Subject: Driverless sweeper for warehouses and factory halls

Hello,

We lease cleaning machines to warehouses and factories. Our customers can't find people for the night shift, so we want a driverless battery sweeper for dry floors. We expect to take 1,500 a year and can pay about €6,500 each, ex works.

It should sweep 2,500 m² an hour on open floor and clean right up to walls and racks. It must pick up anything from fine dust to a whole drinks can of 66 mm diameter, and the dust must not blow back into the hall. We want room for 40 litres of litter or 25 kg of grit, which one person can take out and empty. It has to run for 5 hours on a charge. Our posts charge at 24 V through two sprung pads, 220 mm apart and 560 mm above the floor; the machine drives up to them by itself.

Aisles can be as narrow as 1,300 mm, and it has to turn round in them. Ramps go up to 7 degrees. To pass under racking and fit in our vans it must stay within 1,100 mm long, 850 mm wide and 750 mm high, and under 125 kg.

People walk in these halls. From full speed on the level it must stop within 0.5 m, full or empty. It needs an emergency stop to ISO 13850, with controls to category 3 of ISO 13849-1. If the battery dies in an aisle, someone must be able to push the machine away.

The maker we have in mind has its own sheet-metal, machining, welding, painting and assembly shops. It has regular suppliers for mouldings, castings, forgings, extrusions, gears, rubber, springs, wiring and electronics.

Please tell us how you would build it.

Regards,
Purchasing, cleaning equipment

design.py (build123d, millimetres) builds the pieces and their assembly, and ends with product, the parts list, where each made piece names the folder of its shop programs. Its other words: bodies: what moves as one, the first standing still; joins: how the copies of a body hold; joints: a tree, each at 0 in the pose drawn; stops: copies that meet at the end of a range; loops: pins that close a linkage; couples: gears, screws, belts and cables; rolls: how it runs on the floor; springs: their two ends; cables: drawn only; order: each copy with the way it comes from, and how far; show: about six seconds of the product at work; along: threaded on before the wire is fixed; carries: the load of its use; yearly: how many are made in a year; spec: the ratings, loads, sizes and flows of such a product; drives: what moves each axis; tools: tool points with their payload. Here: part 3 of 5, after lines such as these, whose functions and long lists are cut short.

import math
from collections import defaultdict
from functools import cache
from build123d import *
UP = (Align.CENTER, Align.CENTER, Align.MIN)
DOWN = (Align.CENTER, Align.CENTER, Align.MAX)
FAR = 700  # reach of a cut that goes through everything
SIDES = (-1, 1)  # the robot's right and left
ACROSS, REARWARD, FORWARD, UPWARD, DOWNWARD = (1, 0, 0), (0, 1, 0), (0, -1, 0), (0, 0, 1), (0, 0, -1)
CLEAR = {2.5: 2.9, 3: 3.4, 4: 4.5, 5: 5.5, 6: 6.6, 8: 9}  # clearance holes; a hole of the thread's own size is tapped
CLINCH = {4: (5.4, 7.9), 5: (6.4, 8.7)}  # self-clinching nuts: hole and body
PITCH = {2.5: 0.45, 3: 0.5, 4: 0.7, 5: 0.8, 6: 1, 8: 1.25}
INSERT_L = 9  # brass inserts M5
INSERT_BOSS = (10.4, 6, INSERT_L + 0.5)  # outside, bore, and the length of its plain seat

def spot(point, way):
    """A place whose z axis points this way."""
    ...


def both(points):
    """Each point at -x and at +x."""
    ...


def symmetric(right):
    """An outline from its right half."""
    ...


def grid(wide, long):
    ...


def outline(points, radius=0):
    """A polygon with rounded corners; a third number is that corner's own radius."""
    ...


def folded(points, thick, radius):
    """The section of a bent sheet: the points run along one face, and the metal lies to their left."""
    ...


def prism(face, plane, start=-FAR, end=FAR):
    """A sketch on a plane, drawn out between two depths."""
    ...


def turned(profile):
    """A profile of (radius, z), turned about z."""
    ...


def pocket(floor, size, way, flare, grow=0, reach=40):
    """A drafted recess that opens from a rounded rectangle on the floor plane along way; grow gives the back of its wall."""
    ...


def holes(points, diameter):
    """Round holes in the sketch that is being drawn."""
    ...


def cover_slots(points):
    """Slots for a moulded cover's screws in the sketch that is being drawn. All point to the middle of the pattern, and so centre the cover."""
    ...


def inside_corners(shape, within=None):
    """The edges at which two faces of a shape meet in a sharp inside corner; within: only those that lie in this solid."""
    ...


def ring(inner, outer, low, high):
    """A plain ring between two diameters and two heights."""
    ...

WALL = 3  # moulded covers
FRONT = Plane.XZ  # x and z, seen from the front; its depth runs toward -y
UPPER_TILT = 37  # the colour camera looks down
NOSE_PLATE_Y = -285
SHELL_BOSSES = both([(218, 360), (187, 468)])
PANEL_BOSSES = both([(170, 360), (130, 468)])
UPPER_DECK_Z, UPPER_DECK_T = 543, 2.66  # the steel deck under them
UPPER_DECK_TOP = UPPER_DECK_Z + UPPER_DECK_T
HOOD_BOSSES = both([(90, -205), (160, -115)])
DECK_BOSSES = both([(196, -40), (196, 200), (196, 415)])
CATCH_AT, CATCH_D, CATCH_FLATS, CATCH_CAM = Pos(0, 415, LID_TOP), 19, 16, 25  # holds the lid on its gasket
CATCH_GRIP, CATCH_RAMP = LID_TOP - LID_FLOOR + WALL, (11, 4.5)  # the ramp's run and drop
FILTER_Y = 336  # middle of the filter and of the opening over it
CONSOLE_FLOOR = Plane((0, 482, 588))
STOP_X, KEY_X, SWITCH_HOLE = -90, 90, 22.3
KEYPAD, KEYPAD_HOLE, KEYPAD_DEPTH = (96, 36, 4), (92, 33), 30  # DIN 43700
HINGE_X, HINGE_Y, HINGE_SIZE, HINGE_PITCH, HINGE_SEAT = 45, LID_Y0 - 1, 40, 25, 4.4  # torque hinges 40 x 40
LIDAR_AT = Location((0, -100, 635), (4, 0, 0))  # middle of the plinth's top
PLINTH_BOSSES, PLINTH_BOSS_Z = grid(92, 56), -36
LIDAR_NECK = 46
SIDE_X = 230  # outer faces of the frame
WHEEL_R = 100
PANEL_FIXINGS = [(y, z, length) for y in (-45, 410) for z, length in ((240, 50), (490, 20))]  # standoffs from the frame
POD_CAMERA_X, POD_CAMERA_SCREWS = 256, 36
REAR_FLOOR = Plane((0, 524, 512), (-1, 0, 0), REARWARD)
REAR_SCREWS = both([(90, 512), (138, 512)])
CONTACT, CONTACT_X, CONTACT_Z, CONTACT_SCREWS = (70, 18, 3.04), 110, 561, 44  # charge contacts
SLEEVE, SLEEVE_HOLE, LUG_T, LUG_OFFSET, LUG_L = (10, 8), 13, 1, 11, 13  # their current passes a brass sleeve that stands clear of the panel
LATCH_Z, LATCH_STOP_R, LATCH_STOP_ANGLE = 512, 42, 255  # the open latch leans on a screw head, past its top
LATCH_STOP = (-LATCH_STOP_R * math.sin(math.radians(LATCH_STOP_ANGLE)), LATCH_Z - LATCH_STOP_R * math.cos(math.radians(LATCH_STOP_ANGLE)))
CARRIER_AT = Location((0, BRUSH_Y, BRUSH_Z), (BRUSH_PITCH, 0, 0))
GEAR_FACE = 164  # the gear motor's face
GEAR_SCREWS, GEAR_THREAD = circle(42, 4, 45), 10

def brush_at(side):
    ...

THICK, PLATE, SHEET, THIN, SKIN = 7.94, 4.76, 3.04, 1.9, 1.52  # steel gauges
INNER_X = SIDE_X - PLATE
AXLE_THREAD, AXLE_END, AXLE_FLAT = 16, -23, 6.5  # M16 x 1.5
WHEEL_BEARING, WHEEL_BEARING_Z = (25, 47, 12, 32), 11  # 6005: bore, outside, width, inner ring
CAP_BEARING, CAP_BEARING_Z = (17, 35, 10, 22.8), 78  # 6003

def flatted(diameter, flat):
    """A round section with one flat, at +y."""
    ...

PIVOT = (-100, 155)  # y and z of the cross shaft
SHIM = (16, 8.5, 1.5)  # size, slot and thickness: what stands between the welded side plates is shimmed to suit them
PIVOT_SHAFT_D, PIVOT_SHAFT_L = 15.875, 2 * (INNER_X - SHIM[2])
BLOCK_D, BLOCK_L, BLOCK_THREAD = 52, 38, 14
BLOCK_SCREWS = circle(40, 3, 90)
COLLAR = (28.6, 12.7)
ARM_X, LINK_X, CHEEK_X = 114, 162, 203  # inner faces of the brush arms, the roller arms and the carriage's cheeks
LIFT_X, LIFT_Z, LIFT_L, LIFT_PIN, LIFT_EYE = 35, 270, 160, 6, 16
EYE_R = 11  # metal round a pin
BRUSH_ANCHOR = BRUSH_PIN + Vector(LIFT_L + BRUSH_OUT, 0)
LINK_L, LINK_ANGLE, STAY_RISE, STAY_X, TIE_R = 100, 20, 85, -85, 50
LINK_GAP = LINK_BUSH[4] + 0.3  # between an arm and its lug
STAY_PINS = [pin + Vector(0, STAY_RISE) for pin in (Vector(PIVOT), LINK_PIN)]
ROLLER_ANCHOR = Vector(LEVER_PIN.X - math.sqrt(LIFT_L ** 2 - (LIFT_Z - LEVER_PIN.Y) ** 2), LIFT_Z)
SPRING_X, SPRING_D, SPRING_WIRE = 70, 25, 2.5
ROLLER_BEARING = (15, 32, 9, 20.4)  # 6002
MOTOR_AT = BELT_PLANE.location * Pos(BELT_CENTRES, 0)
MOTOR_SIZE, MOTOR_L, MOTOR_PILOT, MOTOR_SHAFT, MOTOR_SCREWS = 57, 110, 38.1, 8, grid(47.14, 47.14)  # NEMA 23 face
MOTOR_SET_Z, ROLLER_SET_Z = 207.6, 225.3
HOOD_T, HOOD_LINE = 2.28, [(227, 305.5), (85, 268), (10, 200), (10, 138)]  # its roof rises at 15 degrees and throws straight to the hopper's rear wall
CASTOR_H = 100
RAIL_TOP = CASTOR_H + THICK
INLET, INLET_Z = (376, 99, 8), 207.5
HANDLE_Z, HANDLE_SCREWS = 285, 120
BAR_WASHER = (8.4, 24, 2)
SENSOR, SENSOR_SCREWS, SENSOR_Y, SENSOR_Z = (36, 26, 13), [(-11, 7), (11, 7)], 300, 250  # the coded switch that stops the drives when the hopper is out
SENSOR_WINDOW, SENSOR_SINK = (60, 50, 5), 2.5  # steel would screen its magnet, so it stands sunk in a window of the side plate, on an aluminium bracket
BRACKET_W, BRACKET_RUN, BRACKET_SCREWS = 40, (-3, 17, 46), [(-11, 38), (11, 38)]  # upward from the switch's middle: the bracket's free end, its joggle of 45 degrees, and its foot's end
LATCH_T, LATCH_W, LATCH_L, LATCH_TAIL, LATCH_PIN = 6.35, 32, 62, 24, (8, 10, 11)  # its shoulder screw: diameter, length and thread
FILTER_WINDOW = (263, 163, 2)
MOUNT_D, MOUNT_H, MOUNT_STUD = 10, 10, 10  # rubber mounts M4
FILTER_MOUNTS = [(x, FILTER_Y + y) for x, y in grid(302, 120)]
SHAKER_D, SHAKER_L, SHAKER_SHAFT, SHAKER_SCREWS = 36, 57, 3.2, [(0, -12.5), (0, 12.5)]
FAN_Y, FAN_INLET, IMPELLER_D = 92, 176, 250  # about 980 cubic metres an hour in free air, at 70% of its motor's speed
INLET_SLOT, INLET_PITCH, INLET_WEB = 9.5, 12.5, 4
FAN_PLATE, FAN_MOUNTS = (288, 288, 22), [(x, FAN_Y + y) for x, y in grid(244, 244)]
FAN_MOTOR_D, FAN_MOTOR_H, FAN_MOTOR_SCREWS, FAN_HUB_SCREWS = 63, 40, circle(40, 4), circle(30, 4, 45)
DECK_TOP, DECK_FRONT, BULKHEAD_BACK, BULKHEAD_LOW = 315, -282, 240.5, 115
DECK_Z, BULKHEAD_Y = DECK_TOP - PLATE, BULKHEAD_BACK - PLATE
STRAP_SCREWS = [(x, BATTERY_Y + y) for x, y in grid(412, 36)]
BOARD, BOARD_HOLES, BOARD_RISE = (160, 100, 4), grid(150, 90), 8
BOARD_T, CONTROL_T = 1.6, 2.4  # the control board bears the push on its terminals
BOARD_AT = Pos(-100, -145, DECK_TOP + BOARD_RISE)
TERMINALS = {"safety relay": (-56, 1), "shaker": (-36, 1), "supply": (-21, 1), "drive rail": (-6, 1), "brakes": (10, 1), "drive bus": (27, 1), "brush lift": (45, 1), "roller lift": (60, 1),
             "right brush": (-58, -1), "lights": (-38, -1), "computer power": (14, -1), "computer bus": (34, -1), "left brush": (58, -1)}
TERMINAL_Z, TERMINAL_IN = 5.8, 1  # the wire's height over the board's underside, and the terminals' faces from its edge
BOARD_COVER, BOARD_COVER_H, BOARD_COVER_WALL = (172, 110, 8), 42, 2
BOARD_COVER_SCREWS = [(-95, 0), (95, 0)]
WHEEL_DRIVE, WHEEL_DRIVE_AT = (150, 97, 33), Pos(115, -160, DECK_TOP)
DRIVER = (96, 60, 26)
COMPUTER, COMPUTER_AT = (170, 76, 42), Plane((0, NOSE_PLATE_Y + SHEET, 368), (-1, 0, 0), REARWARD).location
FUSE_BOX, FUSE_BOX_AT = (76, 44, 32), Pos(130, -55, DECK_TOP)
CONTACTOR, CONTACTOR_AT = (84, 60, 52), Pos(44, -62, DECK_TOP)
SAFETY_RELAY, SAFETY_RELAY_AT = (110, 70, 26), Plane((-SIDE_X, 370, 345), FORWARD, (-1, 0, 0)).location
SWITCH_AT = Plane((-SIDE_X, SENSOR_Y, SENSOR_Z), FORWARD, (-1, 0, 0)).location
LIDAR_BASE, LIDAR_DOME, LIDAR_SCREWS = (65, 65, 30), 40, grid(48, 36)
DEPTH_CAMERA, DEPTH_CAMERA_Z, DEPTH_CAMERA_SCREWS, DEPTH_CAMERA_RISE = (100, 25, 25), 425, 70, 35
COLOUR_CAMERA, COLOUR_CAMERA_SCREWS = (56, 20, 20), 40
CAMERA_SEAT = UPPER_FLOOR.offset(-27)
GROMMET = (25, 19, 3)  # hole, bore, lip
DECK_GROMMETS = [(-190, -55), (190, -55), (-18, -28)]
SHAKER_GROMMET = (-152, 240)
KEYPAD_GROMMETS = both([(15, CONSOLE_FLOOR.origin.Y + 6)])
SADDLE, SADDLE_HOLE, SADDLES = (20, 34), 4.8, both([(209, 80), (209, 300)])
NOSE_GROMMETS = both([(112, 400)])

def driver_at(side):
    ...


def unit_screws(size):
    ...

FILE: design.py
@cache
def board_cover_form(depth):
    wide, long, corner = BOARD_COVER
    return pocket(Plane.XY.offset(BOARD_COVER_H - depth), (wide - 2 * depth, long - 2 * depth, corner - depth), DOWNWARD, 4, reach=BOARD_COVER_H - depth)


def cable_notches(grow=0):
    """Arches in the cover's walls, one at each terminal."""
    top = BOARD_RISE + TERMINAL_Z + 5 + grow
    return [prism(outline([(x - 5.5 - grow, -1), (x + 5.5 + grow, -1), (x + 4.5 + grow, top, 3.5), (x - 4.5 - grow, top, 3.5)]), FRONT, *sorted((-edge * 45, -edge * 70))) for x, edge in TERMINALS.values()]


def make_board_cover():
    with BuildPart() as cover:
        add(board_cover_form(0))
        fillet(cover.edges().group_by(Axis.Z)[-1], 1.5 * BOARD_COVER_WALL)
        with BuildSketch():
            SlotOverall(2 * BOARD_COVER_SCREWS[1][0] + 14, 20)
            holes(BOARD_COVER_SCREWS, CLEAR[4])
        extrude(amount=BOARD_COVER_WALL)
        add(board_cover_form(BOARD_COVER_WALL), mode=Mode.SUBTRACT)
        fillet(inside_corners(cover.part).group_by(Axis.Z)[-1], BOARD_COVER_WALL / 2)
        add(cable_notches(), mode=Mode.SUBTRACT)
    return cover.part


def make_lidar_base():
    with BuildPart() as base:
        with BuildSketch(Plane.XY.offset(PLINTH_BOSS_Z)):
            RectangleRounded(*LIDAR_BASE[:2], 5)
        extrude(amount=LIDAR_BASE[2])
        with Locations((0, 0, 4)):
            Cylinder(LIDAR_NECK / 2, 20, align=DOWN)
        chamfer(base.edges().group_by(Axis.Z)[-1], 1.5)
        with Locations(*((x, y, PLINTH_BOSS_Z) for x, y in LIDAR_SCREWS)):
            Cylinder(1.5, 6, align=UP, mode=Mode.SUBTRACT)
    return base.part


def make_lidar_dome():
    with BuildPart() as dome:
        add(turned([(0, 4), (LIDAR_DOME / 2, 4), (LIDAR_DOME / 2, 24, 17), (0, 24)]))
        add(turned([(0, 22), (8, 22), (8, 25, 0.8), (0, 25)]))
    return dome.part


def camera(size, screws, lenses):
    """Its back lies on z = 0, with two tapped holes."""
    with BuildPart() as case:
        with BuildSketch():
            RectangleRounded(size[0], size[1], size[1] * 0.3)
        extrude(amount=size[2])
        with Locations(*((x, 0, size[2]) for x in lenses)):
            Hole(5, 1)
        with Locations(*((s * screws / 2, 0) for s in SIDES)):
            Cylinder(1.5, 7, align=UP, mode=Mode.SUBTRACT)
    return case.part


def make_depth_camera():
    return camera(DEPTH_CAMERA, DEPTH_CAMERA_SCREWS, (-35, -10, 15, 35))


def make_colour_camera():
    return camera(COLOUR_CAMERA, COLOUR_CAMERA_SCREWS, (0,))


@cache
def make_side_camera():
    with BuildPart() as module:
        with BuildSketch():
            RectangleRounded(POD_CAMERA_SCREWS + 8, 24, 3)
            holes([(s * POD_CAMERA_SCREWS / 2, 0) for s in SIDES], 3.2)
        extrude(amount=-BOARD_T)
        Box(16, 16, 6, align=UP)
        Cylinder(6, 18, align=UP)
        Box(10, 8, 6, align=DOWN)
    return module.part


def make_switch_body():
    """The body of a 22 mm panel switch; z = 0 on the panel."""
    with BuildPart() as switch:
        add(turned([(0, -13), (11, -13), (11, 0), (14.75, 0), (14.75, 11, 1.2), (9.15, 11), (9.15, 5), (0, 5)]))
    return switch.part


def make_switch_nut():
    return ring(22, 29, -WALL - 6, -WALL)


def make_switch_contacts():
    with BuildPart() as contacts:
        with Locations((0, 0, -13)):
            Box(29.5, 29.5, 6, align=DOWN)
            with GridLocations(0, 10, 1, 2):
                Box(38, 9.7, 34, align=DOWN)
    return contacts.part


def make_stop_button():
    with BuildPart() as head:
        add(turned([(0, 10), (9, 10), (9, 21), (15, 24, 1), (15, 31, 3), (8, 33, 10), (0, 33)]))
    return head.part


def make_switch_key():
    with BuildPart() as key:
        add(turned([(0, 5), (9, 5), (9, 13, 1), (0, 13)]))
        with BuildSketch(FRONT):
            with Locations((0, 17)):
                RectangleRounded(18, 14, 5)
        extrude(amount=1.2, both=True)
    return key.part


def make_keypad():
    """z = 0 on the panel. A display, and keys for start, pause, reset and brake release."""
    wide, long = (size - 0.4 for size in KEYPAD_HOLE)
    with BuildPart() as keypad:
        with BuildSketch():
            RectangleRounded(*KEYPAD[:2], 2)
        extrude(amount=KEYPAD[2])
        with BuildSketch():
            RectangleRounded(wide, long, 1.5)
        extrude(amount=-KEYPAD_DEPTH)
        with BuildSketch(FRONT):  # snap lugs
            add(outline(symmetric([(wide / 2 + 0.8, -WALL - 0.05), (wide / 2, -WALL - 8)])))
        extrude(amount=6, both=True)
        with Locations((20, 0, KEYPAD[2])):
            Box(46, 26, 1, mode=Mode.SUBTRACT)
        with Locations((-26, 0, KEYPAD[2])):
            with GridLocations(18, 15, 2, 2):
                Cylinder(5.5, 2)
    return keypad.part


@cache
def make_charge_contact():
    with BuildPart() as contact:
        with BuildSketch():
            RectangleRounded(CONTACT[0], CONTACT[1], 4)
            holes([(k * CONTACT_SCREWS / 2, 0) for k in (-1, 0, 1)], CLEAR[5])
        extrude(amount=CONTACT[2])
    return contact.part


@cache
def make_terminal_sleeve():
    return ring(5.3, SLEEVE[0], 0, SLEEVE[1])


@cache
def make_cable_lug():
    """Its barrel is bent up at +x."""
    with BuildPart() as lug:
        with BuildSketch():
            with Locations((LUG_OFFSET / 2, 0)):
                SlotCenterToCenter(LUG_OFFSET, SLEEVE[0])
            holes([(0, 0)], 5.3)
        extrude(amount=LUG_T)
        with Locations((LUG_OFFSET, 0)):
            Cylinder(3.2, LUG_L, align=UP)
    return lug.part


@cache
def grommet(panel):
    hole, bore, lip = GROMMET
    with BuildPart() as rubber:
        add(turned([(bore / 2, -lip, 1), (hole / 2 - 0.5, -lip), (hole / 2 + 1, 0), (hole / 2, 0), (hole / 2, panel), (hole / 2 + lip, panel), (hole / 2 + lip, panel + lip, 1), (bore / 2, panel + lip, 1)]))
    return rubber.part


@cache
def make_plenum_grommet():
    """Shut round its one cable."""
    with BuildPart() as rubber:
        add(turned([(2.1, -2), (8, -2, 1), (8, 0), (6, 0), (6, UPPER_DECK_T), (8, UPPER_DECK_T), (8, UPPER_DECK_T + 2, 1), (2.1, UPPER_DECK_T + 2)]))
    return rubber.part


# ---------------------------------------------------------------- frame

SIDE_OUTLINE = [(-195, 280, 20), (-137, 135, 20), (-40, 74, 15), (40, 74, 15), (62, 110, 15), (62, 205, 25), (180, 205, 25), (205, RAIL_TOP, 4), (505, RAIL_TOP, 4), (505, 440, 20), (450, 540, 8),
                (-72, 540, 8), (-80, 436, 20), (-176, 436, 10), (-195, 330, 20)]
SIDE_WINDOWS = [(-24, 246, DECK_TOP - 0.5, 512), (-160, -70, 228, 295)]  # from and to in y, then in z; the battery slides out through the first
BELT_COVER = [(-27, 206), (45, 190), (45, 45), (180, 45), (224, 110), (224, 200), (100, 304), (-27, 304)]
BELT_COVER_SCREWS = [(-15, 218), (90, 290), (212, 150)]
DECK_TABS, TAB_W = (-165, 70, 170), 30
FLANGE_SCREWS, FLANGE_Z, FLANGE_LOW = (-55, 190, 400), 526, 515  # the upper deck's flanges
CASTOR_X, CASTOR_Y, CASTOR_D, CASTOR_TRAIL = 220, 432, 75, 30
CASTOR_PLATE, CASTOR_BOLTS = (67, 77, 2.5), grid(51.5, 61.5)
NOSE_FOOT_SCREWS = both([(104, -264), (104, -246)])
POST_W, POST_TOP = 110, 41
POST_SCREWS = both([(36, -156), (36, -38)])
FLANGE_X = INNER_X - SHIM[2]
RAIL_END, RAIL_RAMP = 56, (34, 16)  # behind the castor's axis; run and drop of the lead-in
# The foot of the front panel gives way onto a safety edge, and a steel bow takes the knock to the side plates
BOW_TOP, BOW_FLANGE, BOW_LEG_X = 225, (-245, -100, 192), 256  # the flange: from and to in y, and its lower edge
BOW_SCREWS = [(-150, 203), (-115, 203)]
EDGE_Y, EDGE_R, EDGE_ANGLE, EDGE_SECTION, EDGE_GRIP = -414, 312, 34, (16, 22), 8  # front, radius and half angle of the edge; its depth and height; its hold on the bow


def placed(at, points):
    """x, y and z in the product of points given in a unit's frame."""
    return [tuple((at * Pos(*p)).position) for p in points]


@cache
def make_side_plate():
    with BuildPart() as plate:
        with BuildSketch(Plane.YZ):
            add(outline(SIDE_OUTLINE))
            for y0, y1, z0, z1 in SIDE_WINDOWS:
                with Locations(((y0 + y1) / 2, (z0 + z1) / 2)):
                    RectangleRounded(y1 - y0, z1 - z0, 15, mode=Mode.SUBTRACT)
            with Locations(*((y, DECK_Z + PLATE / 2) for y in DECK_TABS)):
                Rectangle(TAB_W + 0.4, PLATE + 0.3, mode=Mode.SUBTRACT)
            with Locations(Location((0, WHEEL_R), -90)):
                add(flatted(AXLE_THREAD + 0.2, AXLE_FLAT + 0.1), mode=Mode.SUBTRACT)
            holes([PIVOT], 8.4)
            holes([tuple(MOTOR_AT.position)[1:]], 40)  # the belt is changed and tensioned through these
            holes([p[1:] for p in placed(MOTOR_AT, MOTOR_SCREWS)], 12)
            holes([p[:2] for p in PANEL_FIXINGS] + BOW_SCREWS, 5)
            holes([(y, FLANGE_Z) for y in FLANGE_SCREWS], CLEAR[5])
            units = placed(driver_at(1), unit_screws(DRIVER)) + placed(SAFETY_RELAY_AT, unit_screws(SAFETY_RELAY)) + placed(SWITCH_AT, BRACKET_SCREWS)
            holes([p[1:] for p in units] + BELT_COVER_SCREWS, 4)
            with Locations((SENSOR_Y, SENSOR_Z)):
                RectangleRounded(*SENSOR_WINDOW, mode=Mode.SUBTRACT)
        extrude(amount=PLATE)
    return plate.part


def make_belt_cover():
    with BuildPart() as cover:
        with BuildSketch(Plane.YZ):
            add(outline(BELT_COVER, 10))
            holes(BELT_COVER_SCREWS, CLEAR[4])
        extrude(amount=THIN)
    return cover.part


def deck_threads():
    """Size and places of the main deck's tapped holes."""
    units = [p[:2] for at, size in ((WHEEL_DRIVE_AT, WHEEL_DRIVE), (FUSE_BOX_AT, FUSE_BOX), (CONTACTOR_AT, CONTACTOR)) for p in placed(at, unit_screws(size))]
    return [(3, [p[:2] for p in placed(BOARD_AT, BOARD_HOLES)]), (4, units + [p[:2] for p in placed(BOARD_AT, BOARD_COVER_SCREWS)]), (5, STRAP_SCREWS + NOSE_FOOT_SCREWS)]


def make_main_deck():
    """The shelf of battery and electrics, bent down at the rear as the bulkhead ahead of the hopper."""
    tabs = [p for y in DECK_TABS for p in ((INNER_X, y - TAB_W / 2), (SIDE_X - 1, y - TAB_W / 2), (SIDE_X - 1, y + TAB_W / 2), (INNER_X, y + TAB_W / 2))]
    right = [(125, DECK_FRONT, 8), (125, -222, 10), (195, -216, 10), (INNER_X, -190), *tabs, (INNER_X, 300)]
    with BuildPart() as deck:
        add(prism(folded([(DECK_FRONT, DECK_Z), (BULKHEAD_Y, DECK_Z), (BULKHEAD_Y, BULKHEAD_LOW)], PLATE, PLATE), Plane.YZ))
        add(prism(outline(symmetric(right)), Plane.XY), mode=Mode.INTERSECT)
        with BuildSketch(FRONT):
            with Locations((0, INLET_Z)):
                RectangleRounded(INLET[0] + 4, INLET[1] + 4, INLET[2])
        extrude(amount=-FAR, mode=Mode.SUBTRACT)
        with BuildSketch(Plane.XY.offset(DECK_Z)):
            with Locations(*DECK_GROMMETS):
                Circle(GROMMET[0] / 2)
            for size, points in deck_threads():
                with Locations(*points):
                    Circle(size / 2)
        extrude(amount=PLATE, mode=Mode.SUBTRACT)
    return deck.part


@cache
def make_lift_anchor():
    """Its pin lies at the origin."""
    with BuildPart() as anchor:
        with BuildSketch(Plane.YZ):
            add(outline([(-11, -11, 8), (11, -11, 8), (11, 24, 10), (26, DECK_Z - LIFT_Z - 4), (26, DECK_Z - LIFT_Z), (-26, DECK_Z - LIFT_Z), (-26, DECK_Z - LIFT_Z - 4), (-11, 24, 10)]))
            holes([(0, 0)], LIFT_PIN + 0.3)
        extrude(amount=PLATE / 2, both=True)
    return anchor.part


def make_stay_anchor():
    y, z, _ = STAY_PINS[0]
    with BuildPart() as anchor:
        with BuildSketch(Plane.YZ):
            add(outline([(y - EYE_R, z - EYE_R, 8), (y + EYE_R, z - EYE_R, 8), (y + 26, DECK_Z), (y - 26, DECK_Z)]))
            holes([STAY_PINS[0]], 6)
        extrude(amount=THICK)
    return anchor.part


@cache
def make_hopper_rail():
    """It carries the hopper's shoulder above and a castor below, whose swivel axis is the origin; its tail is bent down to lead the hopper in."""
    run, drop = RAIL_RAMP
    right = [(40, RAIL_END + 2 * run), (40, -48, 8), (20, -80, 20), (20, BULKHEAD_BACK + 7 - CASTOR_Y, 8)]
    with BuildPart() as rail:
        add(prism(folded([(-FAR, 0), (RAIL_END, 0), (RAIL_END + run, -drop)], THICK, THICK), Plane.YZ))
        add(prism(outline(symmetric(right)), Plane.XY), mode=Mode.INTERSECT)
        with Locations(*CASTOR_BOLTS):
            Hole(4)
    return rail.part


def on_edge(radius, degrees):
    """A point of the safety edge's arc, seen from above."""
    return tuple(Vector(0, EDGE_Y + EDGE_R) + Vector(0, -radius).rotate(Axis.Z, degrees))[:2]

def make_bumper_bow():
    front, rear, low = BOW_FLANGE
    radius, inside = EDGE_R - EDGE_SECTION[0] + EDGE_GRIP, SIDE_X + 2 * SHEET
    right = [on_edge(radius, EDGE_ANGLE + 1), (204, -329), (243, -306), (BOW_LEG_X, -250), (BOW_LEG_X, rear), (inside, rear), (inside, -250), (222, -296), (176, -328), (110, -350)]
    line = [*right, *((-x, y) for x, y in right[::-1])]
    with BuildPart() as bow:
        with BuildSketch(Plane.XY.offset(BOW_TOP)):
            with BuildLine():
                Polyline(*line)
                ThreePointArc(line[-1], on_edge(radius, 0), line[0])
            make_face()
        extrude(amount=-SHEET)
        flange = prism(folded([(BOW_LEG_X, BOW_TOP), (SIDE_X, BOW_TOP), (SIDE_X, low)], SHEET, SHEET), FRONT, -rear, -front)
        add([flange, flange.mirror(Plane.YZ)])
        with BuildSketch(Plane.YZ):
            with Locations(*BOW_SCREWS):
                Circle(CLEAR[5] / 2)
        extrude(amount=FAR, both=True, mode=Mode.SUBTRACT)
    return bow.part


def make_safety_edge():
    """As it lies on the bow's rim."""
    (deep, high), middle = EDGE_SECTION, BOW_TOP - SHEET / 2
    with BuildPart() as edge:
        with BuildSketch(Plane((0, EDGE_Y + EDGE_R, middle), Vector(FORWARD).rotate(Axis.Z, -EDGE_ANGLE), Vector(-1, 0).rotate(Axis.Z, -EDGE_ANGLE))):
            with Locations((EDGE_R - deep / 2, 0)):
                RectangleRounded(deep, high, 5)
            with Locations((EDGE_R - deep, 0)):
                Rectangle(2 * EDGE_GRIP, SHEET, mode=Mode.SUBTRACT)
        revolve(axis=Axis((0, EDGE_Y + EDGE_R, 0), UPWARD), revolution_arc=2 * EDGE_ANGLE)
    return edge.part


def make_upper_deck():
    t, x, rear = UPPER_DECK_T, FLANGE_X, REAR_FLOOR.origin.Y - WALL
    edge, end = x - 2 * t, rear - 2 * t
    right = [(105, -220, 10), (edge, -80, 10), (edge, 440, 10), (168, end)]
    with BuildPart() as deck:
        with BuildSketch(Plane.XY.offset(UPPER_DECK_Z)):
            add(outline(symmetric(right)))
        extrude(amount=t)
        add(prism(folded([(t - x, FLANGE_LOW), (t - x, UPPER_DECK_Z), (x - t, UPPER_DECK_Z), (x - t, FLANGE_LOW)], t, t), FRONT, -425, 70))
        add(prism(folded([(400, UPPER_DECK_Z), (rear - t, UPPER_DECK_Z), (rear - t, 500)], t, t), Plane.YZ, -150, 150))
        with BuildSketch(Plane.XY.offset(UPPER_DECK_Z)):
            with Locations((0, FILTER_Y)):
                RectangleRounded(*FILTER_WINDOW)
            for k in range(-6, 7):  # slots that guard the fan's inlet
                half = round(math.sqrt((FAN_INLET / 2) ** 2 - (k * INLET_PITCH) ** 2))
                with Locations(*both([((half + INLET_WEB / 2) / 2, FAN_Y + k * INLET_PITCH)])):
                    SlotOverall(half - INLET_WEB / 2, INLET_SLOT)
            with Locations((0, LIDAR_AT.position.Y + 5)):  # a driver reaches the lidar's and the plinth's screws
                RectangleRounded(POST_W, 72, 6)
            with Locations(*both([(KEY_X + 15, CONSOLE_FLOOR.origin.Y)])):
                RectangleRounded(82, 44, 6)
            cover_slots(DECK_BOSSES)
            for diameter, points in ((CLEAR[5], HOOD_BOSSES), (CLEAR[4], FILTER_MOUNTS + FAN_MOUNTS), (CLINCH[5][0], POST_SCREWS), (12, [SHAKER_GROMMET, *KEYPAD_GROMMETS]), (SADDLE_HOLE, SADDLES)):
                with Locations(*points):
                    Circle(diameter / 2)
        extrude(amount=t, mode=Mode.SUBTRACT)
        with BuildSketch(Plane.YZ):
            with Locations(*((y, FLANGE_Z) for y in FLANGE_SCREWS)):
                Circle(CLINCH[5][0] / 2)
        extrude(amount=FAR, both=True, mode=Mode.SUBTRACT)
        with BuildSketch(FRONT.offset(-end)):
            with Locations(*REAR_SCREWS, LATCH_STOP):
                Circle(CLINCH[5][0] / 2)
            with Locations((0, LATCH_Z)):
                Circle(3.1)
        extrude(amount=-10, mode=Mode.SUBTRACT)
    return deck.part


def make_lidar_post():
    front, rear = (tuple((LIDAR_AT * Pos(0, s * POST_TOP, PLINTH_BOSS_Z - HOOD_T)).position)[1:] for s in SIDES)
    line = [(front[0] - 28, UPPER_DECK_TOP), (front[0], UPPER_DECK_TOP), front, rear, (rear[0], UPPER_DECK_TOP), (rear[0] + 28, UPPER_DECK_TOP)]
    with BuildPart() as post:
        add(prism(folded(line, HOOD_T, HOOD_T), Plane.YZ, -POST_W / 2, POST_W / 2))
        with BuildSketch(Plane(LIDAR_AT).offset(PLINTH_BOSS_Z)):
            Circle(9)
            for diameter, points in ((CLEAR[3], LIDAR_SCREWS), (CLEAR[4], PLINTH_BOSSES)):
                with Locations(*points):
                    Circle(diameter / 2)
        extrude(amount=-HOOD_T - 1, mode=Mode.SUBTRACT)
        with Locations(*((x, y, UPPER_DECK_TOP) for x, y in POST_SCREWS)):
            Cylinder(CLEAR[5] / 2, 10, mode=Mode.SUBTRACT)
    return post.part


def make_nose_plate():
    """It carries nose shell, front panel, cameras and computer."""
    y, seat = NOSE_PLATE_Y, CAMERA_SEAT.origin
    knee = (y, seat.Z - (y - seat.Y) / math.tan(math.radians(UPPER_TILT)))
    top = CAMERA_SEAT.from_local_coords((0, 11))
    right = [(118, DECK_Z), (118, 346, 6), (225, 346, 6), (225, 368, 6), (191.5, 476, 6), (45, 476, 3), (45, 560)]
    with BuildPart() as plate:
        add(prism(folded([(top.Y, top.Z), knee, (y, DECK_TOP), (-236, DECK_TOP)], SHEET, SHEET), Plane.YZ))
        add(prism(outline(symmetric(right)), FRONT), mode=Mode.INTERSECT)
        with BuildSketch(FRONT.offset(-y)):
            computer = [(x, z) for x, _, z in placed(COMPUTER_AT, unit_screws(COMPUTER))]
            cover_slots(SHELL_BOSSES)
            cover_slots(PANEL_BOSSES)
            for diameter, points in ((CLEAR[3], both([(DEPTH_CAMERA_SCREWS / 2, DEPTH_CAMERA_Z)])), (4, computer), (GROMMET[0], NOSE_GROMMETS)):
                with Locations(*points):
                    Circle(diameter / 2)
        extrude(amount=-SHEET, mode=Mode.SUBTRACT)
        with BuildSketch(CAMERA_SEAT):
            with Locations(*((s * COLOUR_CAMERA_SCREWS / 2, 0) for s in SIDES)):
                Circle(CLEAR[3] / 2)
            Circle(5)
        extrude(amount=-SHEET, mode=Mode.SUBTRACT)
        with Locations(*((x, v, DECK_TOP) for x, v in NOSE_FOOT_SCREWS)):
            Cylinder(CLEAR[5] / 2, 10, mode=Mode.SUBTRACT)
    return plate.part


# ---------------------------------------------------------------- standard parts


@cache
def make_castor_plate():
    with BuildPart() as plate:
        with BuildSketch():
            RectangleRounded(*CASTOR_PLATE[:2], 6)
            holes(CASTOR_BOLTS, 8.2)
        extrude(amount=-CASTOR_PLATE[2])
        add(turned([(0, -2), (18, -2), (23, -6.6), (5, -6.6), (5, -14.2), (7.5, -14.2), (5, -16.6), (0, -16.6)]))  # ball race and king pin
    return plate.part


@cache
def make_castor_fork():
    top, axle = -11.5, CASTOR_D / 2 - CASTOR_H
    with BuildPart() as fork:
        add(prism(folded([(-16, -CASTOR_H), (-16, top - 2.5), (16, top - 2.5), (16, -CASTOR_H)], 2.5, 4), FRONT))
        add(prism(outline([(-25, top), (-25, top - 9, 5), (CASTOR_TRAIL - 5, axle - 11, 9), (CASTOR_TRAIL + 15, axle - 11, 9), (25, top - 9, 5), (25, top)]), Plane.YZ), mode=Mode.INTERSECT)
        add(turned([(0, top), (25, top), (23, top + 4.7), (0, top + 4.7)]))
        Hole(5.1, 20)
        with Locations(spot((0, CASTOR_TRAIL, axle), (1, 0, 0))):
            Cylinder(4, 37)  # riveted axle
    return fork.part


@cache
def make_castor_wheel():
    r = CASTOR_D / 2
    with BuildPart() as wheel:
        half = [(4.1, 15.8), (9, 15.8), (9, 5), (r - 13, 5), (r - 13, 12.5), (r, 12.5, 4)]
        add(spot((0, CASTOR_TRAIL, r - CASTOR_H), (1, 0, 0)) * turned([*half, *((p[0], -p[1], *p[2:]) for p in half[::-1])]))
    return wheel.part


def hinge_leaf(side):
    """A leaf of a torque hinge, at -y (-1) or +y (1) of its pin, which lies along x, 5.5 over the leaves' backs."""
    half = HINGE_SIZE / 2
    with BuildPart() as leaf:
        with BuildSketch():
            with Locations((0, side * (half + 5.8) / 2)):
                RectangleRounded(HINGE_SIZE, half - 5.8, 2)
            with Locations((side * 10.1, side * 4)):
                Rectangle(19.8, 8)
        extrude(amount=5)
        with Locations(spot((side * 10.1, 0, 5.5), (1, 0, 0))):
            Cylinder(5.5, 19.8)
        with Locations(spot((0, 0, 5.5), (1, 0, 0))):
            Cylinder(2.5 + 0.03 * (side > 0), HINGE_SIZE, mode=Mode.ADD if side < 0 else Mode.SUBTRACT)
        with Locations(*((k * HINGE_PITCH / 2, side * HINGE_PITCH / 2, 5) for k in SIDES)):
            CounterSinkHole(2.15, 4.5, 5, 90)
    return leaf.part


@cache
def make_hinge_fixed_leaf():
    return hinge_leaf(-1)


@cache
def make_hinge_moving_leaf():
    return hinge_leaf(1)


def make_catch_barrel():
    """z = 0 on the lid."""
    with BuildPart() as barrel:
        Cylinder(CATCH_D / 2, CATCH_GRIP - 0.2, align=DOWN)
        Box(CATCH_FLATS, CATCH_D, 2 * CATCH_GRIP, mode=Mode.INTERSECT)
        add(turned([(0, 0), (11.5, 0), (11.5, 1.5), (10.5, 2.5), (0, 2.5)]))
        Hole(6.55)
    return barrel.part


def make_catch_plug():
    with BuildPart() as plug:
        with Locations((0, 0, 2.5)):
            Cylinder(6.5, CATCH_GRIP + 2.5, align=DOWN)
            Box(2, 10, 6, mode=Mode.SUBTRACT)
        with Locations((0, 0, -CATCH_GRIP)):
            Box(7, 7, 2, align=DOWN)
    return plug.part


def make_catch_nut():
    with BuildPart() as part:
        with Locations((0, 0, -WALL - 3)):
            add(nut(CATCH_D, 22, 3))
    return part.part


def make_catch_cam():
    """With its screw; the bent wing rides in under the deck and draws the lid onto its gasket."""
    with BuildPart() as cam:
        with BuildSketch(Plane.XY.offset(-CATCH_GRIP)):
            with Locations((0, (CATCH_CAM - 8) / 2)):
                RectangleRounded(16, CATCH_CAM + 8, 4)
        extrude(amount=-2)
        run, drop = CATCH_RAMP
        with BuildSketch(Plane((0, CATCH_CAM, -CATCH_GRIP), (1, 0, 0), FORWARD)):
            Polygon((0, 0), (0, -2), (4, -2), (4 + run, -2 - drop), (4 + run, -drop), (4, 0), align=None)
        extrude(amount=12)
        with BuildSketch(Plane((0, CATCH_CAM, -CATCH_GRIP), (1, 0, 0), FORWARD)):
            Polygon((4, 0), (4 + run, -drop), (4 + run, 0), align=None)
        extrude(amount=CATCH_CAM - 6, mode=Mode.SUBTRACT)
        with Locations((0, 0, -CATCH_GRIP)):
            Cylinder(5, 5.5, align=DOWN)
            Box(7.05, 7.05, 2, align=DOWN, mode=Mode.SUBTRACT)
    return cam.part


@cache
def make_wire_saddle():
    """It hangs from z = 0; cables are pressed in through the slit at its foot."""
    wide, high = SADDLE
    with BuildPart() as saddle:
        with BuildSketch(FRONT):
            with Locations((0, -high / 2 - 2)):
                RectangleRounded(wide + 4, high + 4, 4)
                RectangleRounded(wide, high, 2, mode=Mode.SUBTRACT)
            with Locations((0, -high - 3)):
                Rectangle(1, 4, mode=Mode.SUBTRACT)
        extrude(amount=3, both=True)
        r, top = SADDLE_HOLE / 2, UPPER_DECK_T + 0.05
        add(turned([(0, 0), (r - 0.1, 0), (r - 0.1, top), (r + 0.5, top), (r - 1, top + 4), (0, top + 4)]))
        Box(1.6, 8, top + 5, align=UP, mode=Mode.SUBTRACT)
    return saddle.part


HEADS = {"ISO4762": {3: (5.5, 3, 2.5), 4: (7, 4, 3), 5: (8.5, 5, 4), 8: (13, 8, 6)}, "ISO7380": {3: (5.7, 1.65, 2), 4: (7.6, 2.2, 2.5), 5: (9.5, 2.75, 3), 8: (14, 4.4, 5)},
         "ISO10642": {4: (8.96, 2.48, 2.5)}, "TAPPING": {2.9: (5.6, 2.4, 2), 4.2: (8, 3.4, 3)}}  # diameter, height and key
LOCK_NUTS = {4: (7, 3.2, 5), 5: (8, 4.7, 6.2)}  # across flats, height of the hexagon, and of the whole
AXLE_NUT, WELD_NUT = (24, 16.4), (10, 5)


@cache
def screw(standard, d, length):
    """Its origin lies in the face that bears on the work, and the shank points to -z."""
    head, high, key = HEADS[standard][d]
    r, tip = d / 2, 0.12 * d
    shapes = {"ISO4762": [(r, 0), (head / 2, 0), (head / 2, 0.9 * high), (0.45 * head, high), (0, high)], "ISO10642": [(r, -high), (head / 2, 0), (0, 0)],
              "ISO7380": [(r, 0), (head / 2, 0), (head / 2, 0.2 * high), (0.4 * head, 0.65 * high), (0.22 * head, high), (0, high)], "TAPPING": [(r, 0), (head / 2, 0), (head / 2, 0.55 * high), (0.32 * head, high), (0, high)]}
    point = [(0.1 * d, -length), (r, 0.8 * d - length)] if standard == "TAPPING" else [(r - tip, -length), (r, tip - length)]
    with BuildPart() as bolt:
        add(turned([(0, -length), *point, *shapes[standard]]))
        with BuildSketch(Plane.XY.offset(shapes[standard][-1][1])):
            RegularPolygon(key / 2, 6, major_radius=False)
        extrude(amount=-0.55 * high, mode=Mode.SUBTRACT)
    return bolt.part


@cache
def set_screw(d, length):
    with BuildPart() as grub:
        add(turned([(0, -length), (0.38 * d, -length), (d / 2, 0.12 * d - length), (d / 2, 0), (0, 0)]))
        with BuildSketch():
            RegularPolygon(d / 4, 6, major_radius=False)
        extrude(amount=-0.4 * length, mode=Mode.SUBTRACT)
    return grub.part


def nut(d, flats, high):
    with BuildPart() as hexagon:
        with BuildSketch():
            RegularPolygon(flats / 2, 6, major_radius=False)
            Circle(d / 2, mode=Mode.SUBTRACT)
        extrude(amount=high)
    return hexagon.part


@cache
def make_axle_nut():
    return nut(AXLE_THREAD, *AXLE_NUT)


def make_weld_nut():
    """DIN 928 M6, with its four projections melted down."""
    flats, high = WELD_NUT
    with BuildPart() as part:
        Box(flats, flats, high, align=UP)
        chamfer(part.edges().filter_by(Axis.Z), 1)
        Hole(3)
    return part.part


@cache
def lock_nut(d):
    flats, high, top = LOCK_NUTS[d]
    with BuildPart() as part:
        add(nut(d, flats, high))
        add(turned([(d / 2, high), (0.47 * flats, high), (0.4 * flats, top), (d / 2, top)]))
    return part.part


@cache
def make_flange_nut():
    """DIN 6923 M4."""
    with BuildPart() as part:
        add(nut(4, 7, 4.6))
        add(turned([(2, 0), (4.9, 0), (4.9, 0.8), (3.4, 1.4), (2, 1.4)]))
    return part.part


@cache
def make_knurled_nut():
    """DIN 466 M4."""
    with BuildPart() as part:
        add(turned([(2, 0), (4, 0), (4, 6), (7.6, 6), (8, 6.4), (8, 9.1), (7.6, 9.5), (2, 9.5)]))
    return part.part


@cache
def clinch_nut(d):
    shank, collar = (size / 2 for size in CLINCH[d])
    with BuildPart() as part:
        add(turned([(d / 2, -0.9), (shank, -0.9), (shank, 0), (collar, 0), (collar, 2), (d / 2, 2)]))
    return part.part


@cache
def standoff(d, length):
    """Hexagonal, with a stud toward -z and a tapped hole at its top."""
    with BuildPart() as post:
        with BuildSketch():
            RegularPolygon({3: 5.5, 5: 8}[d] / 2, 6, major_radius=False)
        extrude(amount=length)
        Cylinder(d / 2, d + 3, align=DOWN)
        with Locations((0, 0, length)):
            Hole(d / 2, 2 * d)
    return post.part


@cache
def dowel(d, length):
    with BuildPart() as pin:
        Cylinder(d / 2, length, align=UP)
        chamfer(pin.edges().filter_by(GeomType.CIRCLE), 0.3)
    return pin.part


def ball_track(size, play=0):
    """The room that the balls of a deep-groove bearing sweep."""
    ball = 0.14 * (size[1] - size[0])
    with BuildPart(mode=Mode.PRIVATE) as track:
        with Locations((0, 0, size[2] / 2)):
            Torus((size[0] + size[1]) / 4, ball + play)
    return track.part


@cache
def inner_ring(size):
    with BuildPart() as race:
        add(ring(size[0], size[3], 0, size[2]))
        chamfer(race.edges().filter_by(GeomType.CIRCLE).sort_by(SortBy.RADIUS)[:2], 0.3)
        add(ball_track(size, 0.05), mode=Mode.SUBTRACT)
    return race.part


@cache
def outer_ring(size):
    """With its balls and seals."""
    with BuildPart() as race:
        add(ring(size[3] + 0.2, size[1], 0, size[2]))
        chamfer(race.edges().filter_by(GeomType.CIRCLE).sort_by(SortBy.RADIUS)[-2:], 0.3)
        add(ball_track(size))
    return race.part


@cache
def circlip(size):
    shaft, groove, thick = size[:3]
    with BuildPart() as clip:
        with BuildSketch():
            with Locations((0.5, 0)):
                Circle(groove / 2 + 0.1 * shaft + 0.3)
            Circle(groove / 2, mode=Mode.SUBTRACT)
            Rectangle(shaft, 2, align=(Align.MAX, Align.CENTER), mode=Mode.SUBTRACT)
        extrude(amount=thick)
    return clip.part


@cache
def make_insert():
    return ring(5, INSERT_BOSS[1], -INSERT_L, 0)


@cache
def make_clevis_pin():
    """With a groove for an E-clip."""
    r, groove = LIFT_PIN / 2, -LIFT_EYE - 0.3
    with BuildPart() as pin:
        add(turned([(0, groove - 3), (r - 0.5, groove - 3), (r, groove - 2.5), (r, groove - 0.75), (2.5, groove - 0.75), (2.5, groove), (r, groove), (r, 0), (5, 0), (5, 2), (0, 2)]))
    return pin.part


@cache
def make_wide_washer():
    return ring(*BAR_WASHER[:2], 0, BAR_WASHER[2])


def make_shim_ring():
    return ring(8.1, 14, 0, 0.5)


@cache
def make_e_clip():
    with BuildPart() as clip:
        with BuildSketch():
            Circle(5.5)
            Circle(2.5, mode=Mode.SUBTRACT)
            Polygon((0, -2.05), (-2, -2.05), (-6, -3.5), (-6, 3.5), (-2, 2.05), (0, 2.05), align=None, mode=Mode.SUBTRACT)
        extrude(amount=0.7)
    return clip.part


@cache
def make_shoulder_screw():
    """ISO 7379; z = 0 at the shoulder's end."""
    r, long, thread = LATCH_PIN[0] / 2, *LATCH_PIN[1:]
    neck, relief, top = 2.29, 0.94 * r, long + 5.5
    with BuildPart() as bolt:
        add(turned([(0, -thread), (2.4, -thread), (3, 0.6 - thread), (3, -2.6), (neck, -2.6), (neck, 0), (r - 0.24, 0), (r, 0.24), (r, long - 2), (relief, long - 2), (relief, long),
                    (6.5, long), (6.5, top - 0.52), (5.98, top), (0, top)]))
        with BuildSketch(Plane.XY.offset(top)):
            RegularPolygon(2, 6, major_radius=False)
        extrude(amount=-3.3, mode=Mode.SUBTRACT)
    return bolt.part

# ---------------------------------------------------------------- list of pieces

STEEL, ALUMINIUM, FOAM = "mild steel S235", "aluminium 6061-T6", "foam"
GREY, DARK, BLACK, POWDER, ZINC, RUBBER = "#7d8084 plastic", "#6b7076 plastic", "#26272a plastic", "#303236 paint", "zinc steel", "black rubber"
pieces = {}
for material, finish, names in (
        ("ABS", GREY, "Nose shell, Left panel, Right panel"), ("ABS V0", GREY, "Rear panel"), ("ABS", "#858a9b plastic", "Front panel"), ("ABS", DARK, "Hood, Top deck, Filter lid, Lidar plinth"),
        ("ABS", "#5d6065 plastic", "Left pod, Right pod"), ("aluminium A356", "#6b7076 paint", "Lidar guard"), ("TPE", "#77797b plastic", "Left strip, Right strip"), ("ABS V0", BLACK, "Board cover"),
        ("ABS", BLACK, "Filter box"), ("PA6", BLACK, "Brush disc"), ("PA6-GF30", BLACK, "Drive insert, Fan cage, Impeller, Impeller shroud"), ("HDPE", "#45484d plastic", "Hopper"), ("rubber NR", "#3a3b3e rubber", "Tyre"),
        ("acrylic", "#3f4042 plastic", "Camera window, Upper window, Pod window"), ("acrylic", "white plastic", "Light lens"),
        ("rubber NBR", RUBBER, "Front flap, Rear flap, Side flap, Light seal"), (FOAM, "black foam", "Inlet gasket, Hopper gasket, Lid gasket, Plenum gasket, Fan gasket, Filter gasket, Battery pad"),
        (STEEL, POWDER, "Side plate, Main deck, Lift anchor, Stay anchor, Hopper rail, Brush beam, Brush arm, Brush lug, Cheek, Roller hood, Back wall, Roller lug, Stay lug, Belt fence, Roller arm, Cross tube, Roller lever"),
        (STEEL, ZINC, "Upper deck, Lidar post, Nose plate, Battery strap, Hopper latch, Shaker frame, Shaker weight, Fan plate, Short spacer, Roller stay, Handle plate, Hopper axle"),
        (STEEL, "#26272a paint", "Long clamp strip, Short clamp strip, Belt cover, Bumper bow"), ("steel C45", "blackened steel", "Pivot shaft, Axle, Stub shaft"), ("stainless steel 303", "stainless steel", "Axle collar"), ("brass C260", "brass", "Charge contact"),
        (ALUMINIUM, "#2b2c2f paint", "Pivot block, Drive boss"), (ALUMINIUM, "#85888c paint", "Hub cap"), (ALUMINIUM, "aluminium", "Wheel cover, Bearing housing, Carrying bar"), ("aluminium A356", "#55585c paint", "Wheel rim"),
        ("aluminium 6063-T6", "aluminium", "Roller core"), ("FR4", "green plastic", "Control board, Light board"), ("aluminium 5052-H32", "aluminium", "Switch bracket")):
    pieces |= {name: {"folder": name.lower().replace(" ", "_"), "material": material, "finish": finish} for name in names.split(", ")}


def thread(d, start, end, male=False, pitch=None):
    return {"male": male, "d": d, "pitch": pitch or PITCH[d], "from": list(start), "to": list(end)}


def tapped(d, points, z0, z1):
    return [thread(d, (x, y, z0), (x, y, z1)) for x, y in points]


def buy(sold_as, *parts):
    """Each part of a bought unit: name, material, finish, grams, and what else is to be said of it."""
    for name, material, finish, grams, *more in parts:
        pieces[name] = {"bought": sold_as, "material": material, "finish": finish, "grams": grams, **(more[0] if more else {})}


def pair(wide):
    return [(s * wide / 2, 0) for s in SIDES]


buy("frameless torque motor 148 mm, outer rotor, 24 V, 10 N m, 23 N m peak, with Hall sensors and magnetic encoder",
    ("Wheel stator", "steel", "copper", 1750), ("Magnet ring", "steel", "blackened steel", 480), ("Encoder ring", "steel", "blackened steel", 40))
buy("slim spring-applied holding brake 96 x 30, 24 V, 20 W, 12 N m", ("Brake body", "steel", "blackened steel", 1050), ("Brake disc", "steel", "dark grey", 110))
buy("rotary shaft seal 32 x 42 x 7, type A, nbr", ("Wheel seal", "rubber", RUBBER, 6))
buy("shaft circlip DIN 471 25 x 1.2", ("Circlip 25", "spring steel", "blackened steel", 2, {"flexible": True}))
buy("shaft circlip DIN 471 15 x 1", ("Circlip 15", "spring steel", "blackened steel", 1, {"flexible": True}))
buy("plate castor with double ball race, 100 high, polyurethane wheel 75 x 25, 75 kg", ("Castor plate", "zinc steel", ZINC, 153), ("Castor fork", "zinc steel", ZINC, 194), ("Castor wheel", "rubber", "grey", 87))
buy("sealed planetary gear motor 52 mm with socket, 24 V 50 W, 100 rpm, 2.7 N m, 12 mm shaft in two ball bearings for 450 N radial, with thermal cut-out",
    ("Brush gear motor", "steel", "blackened steel", 1050, {"threads": tapped(5, GEAR_SCREWS, GEAR_FACE, GEAR_FACE + GEAR_THREAD)}), ("Brush motor shaft", "steel", "steel", 26))
buy("side brush ring 375 mm, polypropylene bristles", ("Bristle ring", "PP", "#1d1d1d plastic", 450))
buy("strip brush 394 x 67, nylon tufts in a drilled back 20 x 5", ("Bristle strip", "PA6", BLACK, 110))
buy("linear actuator 24 V, 500 N, 10 mm/s, stroke 50, self-locking lead screw, with long clevis and adjustable limit switches", ("Actuator case", "aluminium", "aluminium", 540), ("Actuator rod", "stainless steel", "stainless steel", 110))
buy("flanged plain bush 16 x 18 x 22, PTFE-lined", ("Pivot bush", "bronze", "bronze", 10))
buy("flanged plain bush 8 x 10 x 9, PTFE-lined", ("Link bush", "bronze", "bronze", 2.5))
buy("extension spring 2.5 x 25, 118 long inside its hooks, 30 coils, 1.1 N/mm, 25 N initial tension", ("Balance spring", "spring steel", ZINC, 87))
buy("shaft collar 5/8 inch, 28.6 x 12.7, tapped M5", ("Shaft collar", "steel", ZINC, 42, {"threads": [thread(5, (0, -PIVOT_SHAFT_D / 2, COLLAR[1] / 2), (0, -COLLAR[0] / 2, COLLAR[1] / 2))]}))
buy("slotted shim 16 x 16, slot 8.5, 0.5 to 3 thick as the gap asks", ("Slotted shim", "stainless steel", "stainless steel", 1.9))
buy("clevis pin 6 x 20 with groove, zinc-plated", ("Clevis pin", "steel", ZINC, 6))
buy("brushless motor 57 mm, NEMA 23, 24 V, 180 W, 3000 rpm, 0.57 N m, with Hall sensors",
    ("Roller motor", "steel", "black paint", 1250, {"threads": tapped(4, MOTOR_SCREWS, CHEEK_X, CHEEK_X - 8)}), ("Roller motor shaft", "steel", "steel", 16))
buy("timing pulley round-tooth 5 mm, 16 teeth, 9 wide, bore 8",
    ("Motor pulley", "aluminium", "aluminium", 20, {"threads": [thread(4, (0, MOTOR_SHAFT / 2, MOTOR_SET_Z), (0, 8.5, MOTOR_SET_Z))]}))
buy("timing pulley round-tooth 5 mm, 60 teeth, 9 wide, bore 15, without flanges",
    ("Roller pulley", "aluminium", "aluminium", 205, {"threads": [thread(4, (0, ROLLER_BEARING[0] / 2, ROLLER_SET_Z), (0, 15, ROLLER_SET_Z))]}))
buy("timing belt round-tooth 5 mm, 9 wide, endless, 525 long, 105 teeth", ("Roller belt", "rubber", RUBBER, 20, {"flexible": True}))
buy("brushless outrunner motor 63 mm, 24 V, 200 W, 3000 rpm, 0.6 N m", ("Fan stator", "steel", "copper", 420, {"threads": tapped(4, FAN_MOTOR_SCREWS, 0, 7)}),
    ("Fan rotor", "steel", "blackened steel", 230, {"threads": tapped(4, FAN_HUB_SCREWS, FAN_MOTOR_H, 34.1)}))
buy("DC motor 36 mm, 24 V, 10 W, 3000 rpm, 0.03 N m", ("Shaker motor", "steel", ZINC, 210, {"threads": tapped(3, SHAKER_SCREWS, 0, -5)}), ("Shaker shaft", "steel", "steel", 2))
buy("pleated panel filter 280 x 180 x 82, class H13, 3 m2", ("Filter", "paper", "white", 750))
buy("rubber buffer mount 10 x 10 M4, two studs 10 mm",
    ("Rubber mount", "rubber", RUBBER, 4, {"threads": [thread(4, (0, 0, 0), (0, 0, -MOUNT_STUD), True), thread(4, (0, 0, MOUNT_H), (0, 0, MOUNT_H + MOUNT_STUD), True)]}))
buy("bow handle 120 mm, 10 mm round, tapped M5", ("Hopper handle", "aluminium", "black paint", 35, {"threads": tapped(5, pair(HANDLE_SCREWS), 0, 12)}))
buy("plastic wheel 75 x 24, plain bore 8, hub 26 long, 40 kg", ("Hopper wheel", "PP", BLACK, 55))
buy("push-on axle cap for a 5/16 inch rod", ("Axle cap", "steel", ZINC, 4))
buy("serrated flange nut M4, DIN 6923, free-running", ("Flange nut", "steel", ZINC, 1.2, {"threads": tapped(4, [(0, 0)], 0, 4.6)}))
buy("knurled thumb nut M4, DIN 466", ("Knurled nut", "steel", ZINC, 7, {"threads": tapped(4, [(0, 0)], 0, 9.5)}))
buy("brass spacer sleeve 10 x 5.3 x 8", ("Terminal sleeve", "brass", "brass", 3.8))
buy("angled ring cable lug M5 for 6 mm2, tinned copper", ("Cable lug", "copper", "tin", 3))
buy("shoulder screw 8 x 10, M6, ISO 7379, 12.9, with locking patch", ("Shoulder screw", "steel", "blackened steel", 11.1, {"threads": [thread(6, (0, 0, -2.6), (0, 0, -LATCH_PIN[2]), True)]}))
buy("square weld nut M6, DIN 928, plain steel", ("Weld nut", "steel", ZINC, 3, {"threads": [thread(6, (0, 0, 0), (0, 0, WELD_NUT[1]))]}))
buy("large washer M8, ISO 7093, 8.4 x 24 x 2", ("Wide washer", "steel", ZINC, 6))
buy("shim ring 8 x 14 x 0.5, steel, DIN 988", ("Shim ring", "steel", "steel", 0.4))
buy("all-metal lock nut M16x1.5, ISO 10513, 24 across flats", ("Axle nut", "steel", ZINC, 37, {"threads": [thread(AXLE_THREAD, (0, 0, 0), (0, 0, AXLE_NUT[1]), False, 1.5)]}))
buy("quarter-turn cam latch 19 mm, slotted head, grip 14, ramped cam 25", ("Catch barrel", "zinc die-cast", "black paint", 16, {"threads": [thread(CATCH_D, (0, 0, 0), (0, 0, 0.2 - CATCH_GRIP), True, 1)]}),
    ("Catch plug", "zinc die-cast", "black paint", 14), ("Catch nut", "zinc steel", ZINC, 3, {"threads": [thread(CATCH_D, (0, 0, -WALL), (0, 0, -WALL - 3), False, 1)]}), ("Catch cam", "zinc steel", ZINC, 7))
buy("push-in wire saddle 20 x 34, for a 4.8 mm hole in 2.7 mm sheet", ("Wire saddle", "PA6", "white plastic", 2, {"flexible": True}))
buy("torque hinge 40 mm square, 0.8 N m, four countersunk holes", ("Hinge fixed leaf", "zinc die-cast", "black paint", 38), ("Hinge moving leaf", "zinc die-cast", "black paint", 27))
buy("battery pack 24 V 80 Ah, LiFePO4, with BMS, thermistors and 80 A protection; its charge port is fused, and dead until it senses the charger", ("Battery", "ABS", "#22303f plastic", 20000))
buy("fuse holder with terminals, 60 A main fuse and 7.5 A control fuse", ("Fuse box", "PA6", BLACK, 120))
buy("contactor, two poles, 80 A, with mirror contact, coil 24 V 6 W, cased with fused outlets of 40, 15, 15 and 15 A", ("Contactor", "PA6", BLACK, 450))
buy("safety relay 24 V 3 W, category 3, cased: two-channel inputs for stop button, coded switch and safety edge, monitored reset, two force-guided outputs delayed by 0.6 s", ("Safety relay", "PA6", "#e2b714 plastic", 260))
buy("coded magnetic safety switch 24 V, two contacts, range 20", ("Hopper switch", "PA6", BLACK, 25))
buy("coded magnet for the safety switch, tapped M4", ("Hopper magnet", "PA6", BLACK, 25, {"threads": tapped(4, SENSOR_SCREWS, 0, SENSOR[2])}))
buy("pressure-sensitive safety edge 16 x 22, 370 long, for a 3 mm sheet's rim, 8.2 kilohm", ("Safety edge", "rubber", RUBBER, 110))
buy("snap-in keypad 96 x 36 with display and sounder, USB 5 V 1 W, with wired reset and brake release keys", ("Keypad", "PC", BLACK, 90))
buy("two-channel brushless motor driver 24 V, 2 x 15 A, 30 A peak, CAN, with safe torque off", ("Wheel drive", "aluminium", "black paint", 520))
buy("brushless motor driver 24 V, 15 A, CAN", ("Motor driver", "aluminium", "black paint", 210))
buy("navigation computer 12 V 18 W, fanless, with inertial unit and radio", ("Computer", "aluminium", "dark grey paint", 750))
buy("3D lidar 360 degrees, 12 V 7 W, Ethernet", ("Lidar base", "aluminium", "#2c2e31 paint", 225, {"threads": tapped(3, LIDAR_SCREWS, PLINTH_BOSS_Z, PLINTH_BOSS_Z + 6)}), ("Lidar dome", "PC", "#3f86d8 plastic", 40))
buy("depth camera, USB 5 V 3 W", ("Depth camera", "aluminium", "black paint", 95, {"threads": tapped(3, pair(DEPTH_CAMERA_SCREWS), 0, 7)}))
buy("colour camera, USB 5 V 1 W", ("Colour camera", "aluminium", "black paint", 35, {"threads": tapped(3, pair(COLOUR_CAMERA_SCREWS), 0, 7)}))
buy("camera module, USB 5 V 1 W", ("Side camera", "FR4", BLACK, 10))
for sold_as, name, head, finish in (("latching emergency stop switch, 22 mm bush, 30 mm mushroom, 2 NC, 24 V 6 A", "Stop", "Stop button", "#e0201c plastic"), ("key switch, 22 mm bush, off and on, 2 NO, 24 V 16 A", "Key", "Switch key", "nickel")):
    buy(sold_as, (f"{name} body", "PA6", BLACK, 14, {"threads": [thread(22, (0, 0, -13), (0, 0, -0.5), True, 1.5)]}), (head, "PA6", finish, 9),
        (f"{name} nut", "PA6", "grey plastic", 4, {"threads": [thread(22, (0, 0, -WALL - 6), (0, 0, -WALL), False, 1.5)]}), (f"{name} contacts", "PA6", "grey plastic", 28))
buy("rubber grommet for a 25 mm hole, bore 19, 4.8 mm panel", ("Grommet", "rubber", RUBBER, 4))
buy("rubber grommet for a 25 mm hole, bore 19, 3 mm panel", ("Nose grommet", "rubber", RUBBER, 3))
buy("rubber grommet for a 12 mm hole, bore 4, 2.7 mm panel", ("Plenum grommet", "rubber", RUBBER, 1))
for d, length in ((3, BOARD_RISE), (3, DEPTH_CAMERA_RISE), (5, 20), (5, 50)):
    buy(f"male-female hexagon standoff M{d} x {length} + {d + 3}, steel", (f"Standoff M{d}x{length}", "steel", ZINC, round(length * d * d / 65, 1),
        {"threads": [thread(d, (0, 0, 0), (0, 0, -d - 3), True), thread(d, (0, 0, length), (0, 0, length - 2 * d))]}))
pieces |= {name: {"bought": sold_as} for name, sold_as in (
    *((f"Lock nut M{d}", f"ISO10511 M{d}") for d in LOCK_NUTS), *((f"Clinch nut M{d}", f"CLINCH M{d}") for d in CLINCH), ("Insert", "INSERT M5x9"), ("Drive pin", "ISO2338 5x32"),
    ("E-clip", "DIN6799 5"), ("Set screw M4x5", "ISO4026 M4x5"), ("Set screw M4x8", "ISO4026 M4x8"), ("Set screw M5x8", "ISO4026 M5x8"))}
for number, (bore, outside, wide, _), inner, outer in ((6002, ROLLER_BEARING, 9, 21), (6003, CAP_BEARING, 12, 27), (6005, WHEEL_BEARING, 25, 55)):
    buy(f"sealed deep-groove ball bearing {number}-2RS, {bore} x {outside} x {wide}, C3 clearance", (f"Inner ring {number}", "steel", "steel", inner), (f"Outer ring {number}", "steel", "steel", outer))
pieces["Axle"]["threads"] = [thread(AXLE_THREAD, (0, 0, AXLE_END), (0, 0, -2), True, 1.5)]

# ---------------------------------------------------------------- where each copy stands, what it moves with, and the order of assembly

HERE = Location()
FLIP = Rot(X=180)
SCREW_NAMES = {"ISO4762": "Cap screw M", "ISO7380": "Button screw M", "ISO10642": "Countersunk screw M", "TAPPING": "Tapping screw "}
HAND = {-1: "right", 1: "left"}
places, stands_at, bodies, joins = defaultdict(list), {}, defaultdict(list, frame=[]), []


def put(piece, *spots, on="frame"):
    """Copies of a piece at these places, on one body; gives their names."""
    copies = [f"{piece}-{len(places[piece]) + k + 1}" for k in range(len(spots))]
    places[piece] += spots
    stands_at.update(zip(copies, spots))
    bodies[on] += copies
    return copies


def join(copies, others, how):
    """Joins the copies to one other, or each to its own; gives them back."""
    joins.extend([copy, others[k % len(others)], how] for k, copy in enumerate(copies))
    return copies


def z_of(at, sense=1):
    return tuple(round(sense * v, 6) + 0 for v in Plane(at).z_dir)


def fit(copies, way=1, travel=40):
    """Steps that bring copies in from a way; 1 is each one's own z axis, -1 the opposite."""
    steps = defaultdict(list)
    for copy in copies:
        steps[z_of(stands_at[copy], way) if way in SIDES else tuple(way)].append(copy)
    return [{"put": names, "from": list(direction), "travel": travel} for direction, names in steps.items()]


def first(copies):
    return [{"put": copies}]


def group(name, steps, way, travel):
    """What is built aside and then brought in as one."""
    return [{"group": name, "steps": steps}, *fit([f"@{name}"], way, travel)]


def screws(standard, d, length, spots, on="frame", travel=0):
    # machine screws and set screws are bought with a locking patch on the thread, which isn't drawn
    name = f"{SCREW_NAMES[standard]}{d}x{length}"
    pieces[name] = {"bought": f"{standard} {'' if standard == 'TAPPING' else 'M'}{d}x{length}"}
    return fit(put(name, *spots, on=on), 1, travel or length + 2)


def buttons(d, length, spots, on="frame"):
    return screws("ISO7380", d, length, spots, on)


def over(at, points, z):
    """Places that face along a frame's z axis."""
    return [at * Pos(x, y, z) for x, y in points]


def under(at, points, z):
    return [place * FLIP for place in over(at, points, z)]


def facing(points, y, way=REARWARD):
    """Places on a plane across the robot, from x and z."""
    return [spot((x, y, z), way) for x, z in points]


def inserts(cover, spots):
    return fit(join(put("Insert", *spots), cover, "press"), 1, 12)  # knurled and melted in with a hot tip


def clinch_nuts(d, sheet, spots, on="frame"):
    return fit(join(put(f"Clinch nut M{d}", *spots, on=on), sheet, "press"), 1, 6)


def lock_nuts(d, spots, on="frame"):
    return fit(put(f"Lock nut M{d}", *spots, on=on), 1, 12)


def ball_bearing(size, at, inner_on, outer_on, seat, way):
    return fit(put(f"Inner ring {size}", at, on=inner_on) + join(put(f"Outer ring {size}", at, on=outer_on), seat, "press"), way)


def frame_steps():
    deck = put("Main deck", HERE)
    plates = join(put("Side plate", Pos(-SIDE_X, 0), Pos(INNER_X, 0)), deck, "weld")
    anchors = put("Lift anchor", *(Pos(x, pin.X, pin.Y) for x, pin in ((-LIFT_X, BRUSH_ANCHOR), (LIFT_X, ROLLER_ANCHOR), (SPRING_X, ROLLER_ANCHOR))))
    anchors = join(anchors + put("Stay anchor", Pos(STAY_X + LINK_GAP, 0)), deck, "weld")
    rails = join(put("Hopper rail", *(Pos(s * CASTOR_X, CASTOR_Y, CASTOR_H) for s in SIDES)), plates, "weld")
    steps = first(deck) + fit(plates[:1], (-1, 0, 0)) + fit(plates[1:], (1, 0, 0)) + fit(anchors + rails, DOWNWARD)
    steps += fit(join(put("Grommet", *over(HERE, DECK_GROMMETS, DECK_Z)), deck, "snap"))
    steps += fit(join(put("Inlet gasket", Plane((0, BULKHEAD_BACK, INLET_Z), (-1, 0, 0), REARWARD).location), deck, "glue"))
    for s in SIDES:
        at = Pos(s * CASTOR_X, CASTOR_Y, CASTOR_H)
        steps += fit(put("Castor plate", at) + put("Castor fork", at, on=f"{HAND[s]} castor fork") + put("Castor wheel", at, on=f"{HAND[s]} castor wheel"), DOWNWARD)
        steps += screws("ISO7380", 8, 10, under(at, CASTOR_BOLTS, -CASTOR_PLATE[2]), travel=CASTOR_H + 10)
    return steps

def pivot_steps(face, thick, length, on):
    """A block with its bush inside each of a link's two plates."""
    steps = []
    for s in SIDES:
        at = Location((s * (face - BLOCK_L), *PIVOT), (0, s * 90, 0))
        block = put("Pivot block", at, on=on)
        steps += fit(block, -1) + fit(join(put("Pivot bush", at, on=on), block, "press"), -1, 25) + buttons(5, length, over(at, BLOCK_SCREWS, BLOCK_L + thick), on)
    return steps


def carrier_steps(on="brush carrier"):
    beam = put("Brush beam", CARRIER_AT, on=on)
    plates = join(put("Brush arm", Pos(-ARM_X - PLATE, 0), Pos(ARM_X, 0), on=on) + put("Brush lug", Pos(-LIFT_X, 0), on=on), beam, "weld")
    steps = first(beam) + fit(plates, UPWARD) + pivot_steps(ARM_X, PLATE, 12, on)
    for s in SIDES:
        steps += fit(put("Brush gear motor", brush_at(s), on=on) + put("Brush motor shaft", brush_at(s), on=f"{HAND[s]} brush"))
        steps += buttons(5, 12, under(brush_at(s), GEAR_SCREWS, GEAR_FACE - PLATE), on)
    return steps


def flap_nuts(at, holes_at, wall, thick):
    """z points away from the wall that takes a flap's screws."""
    return clinch_nuts(4, wall, under(at, [(x, 0) for x in holes_at], -thick), "roller carriage")
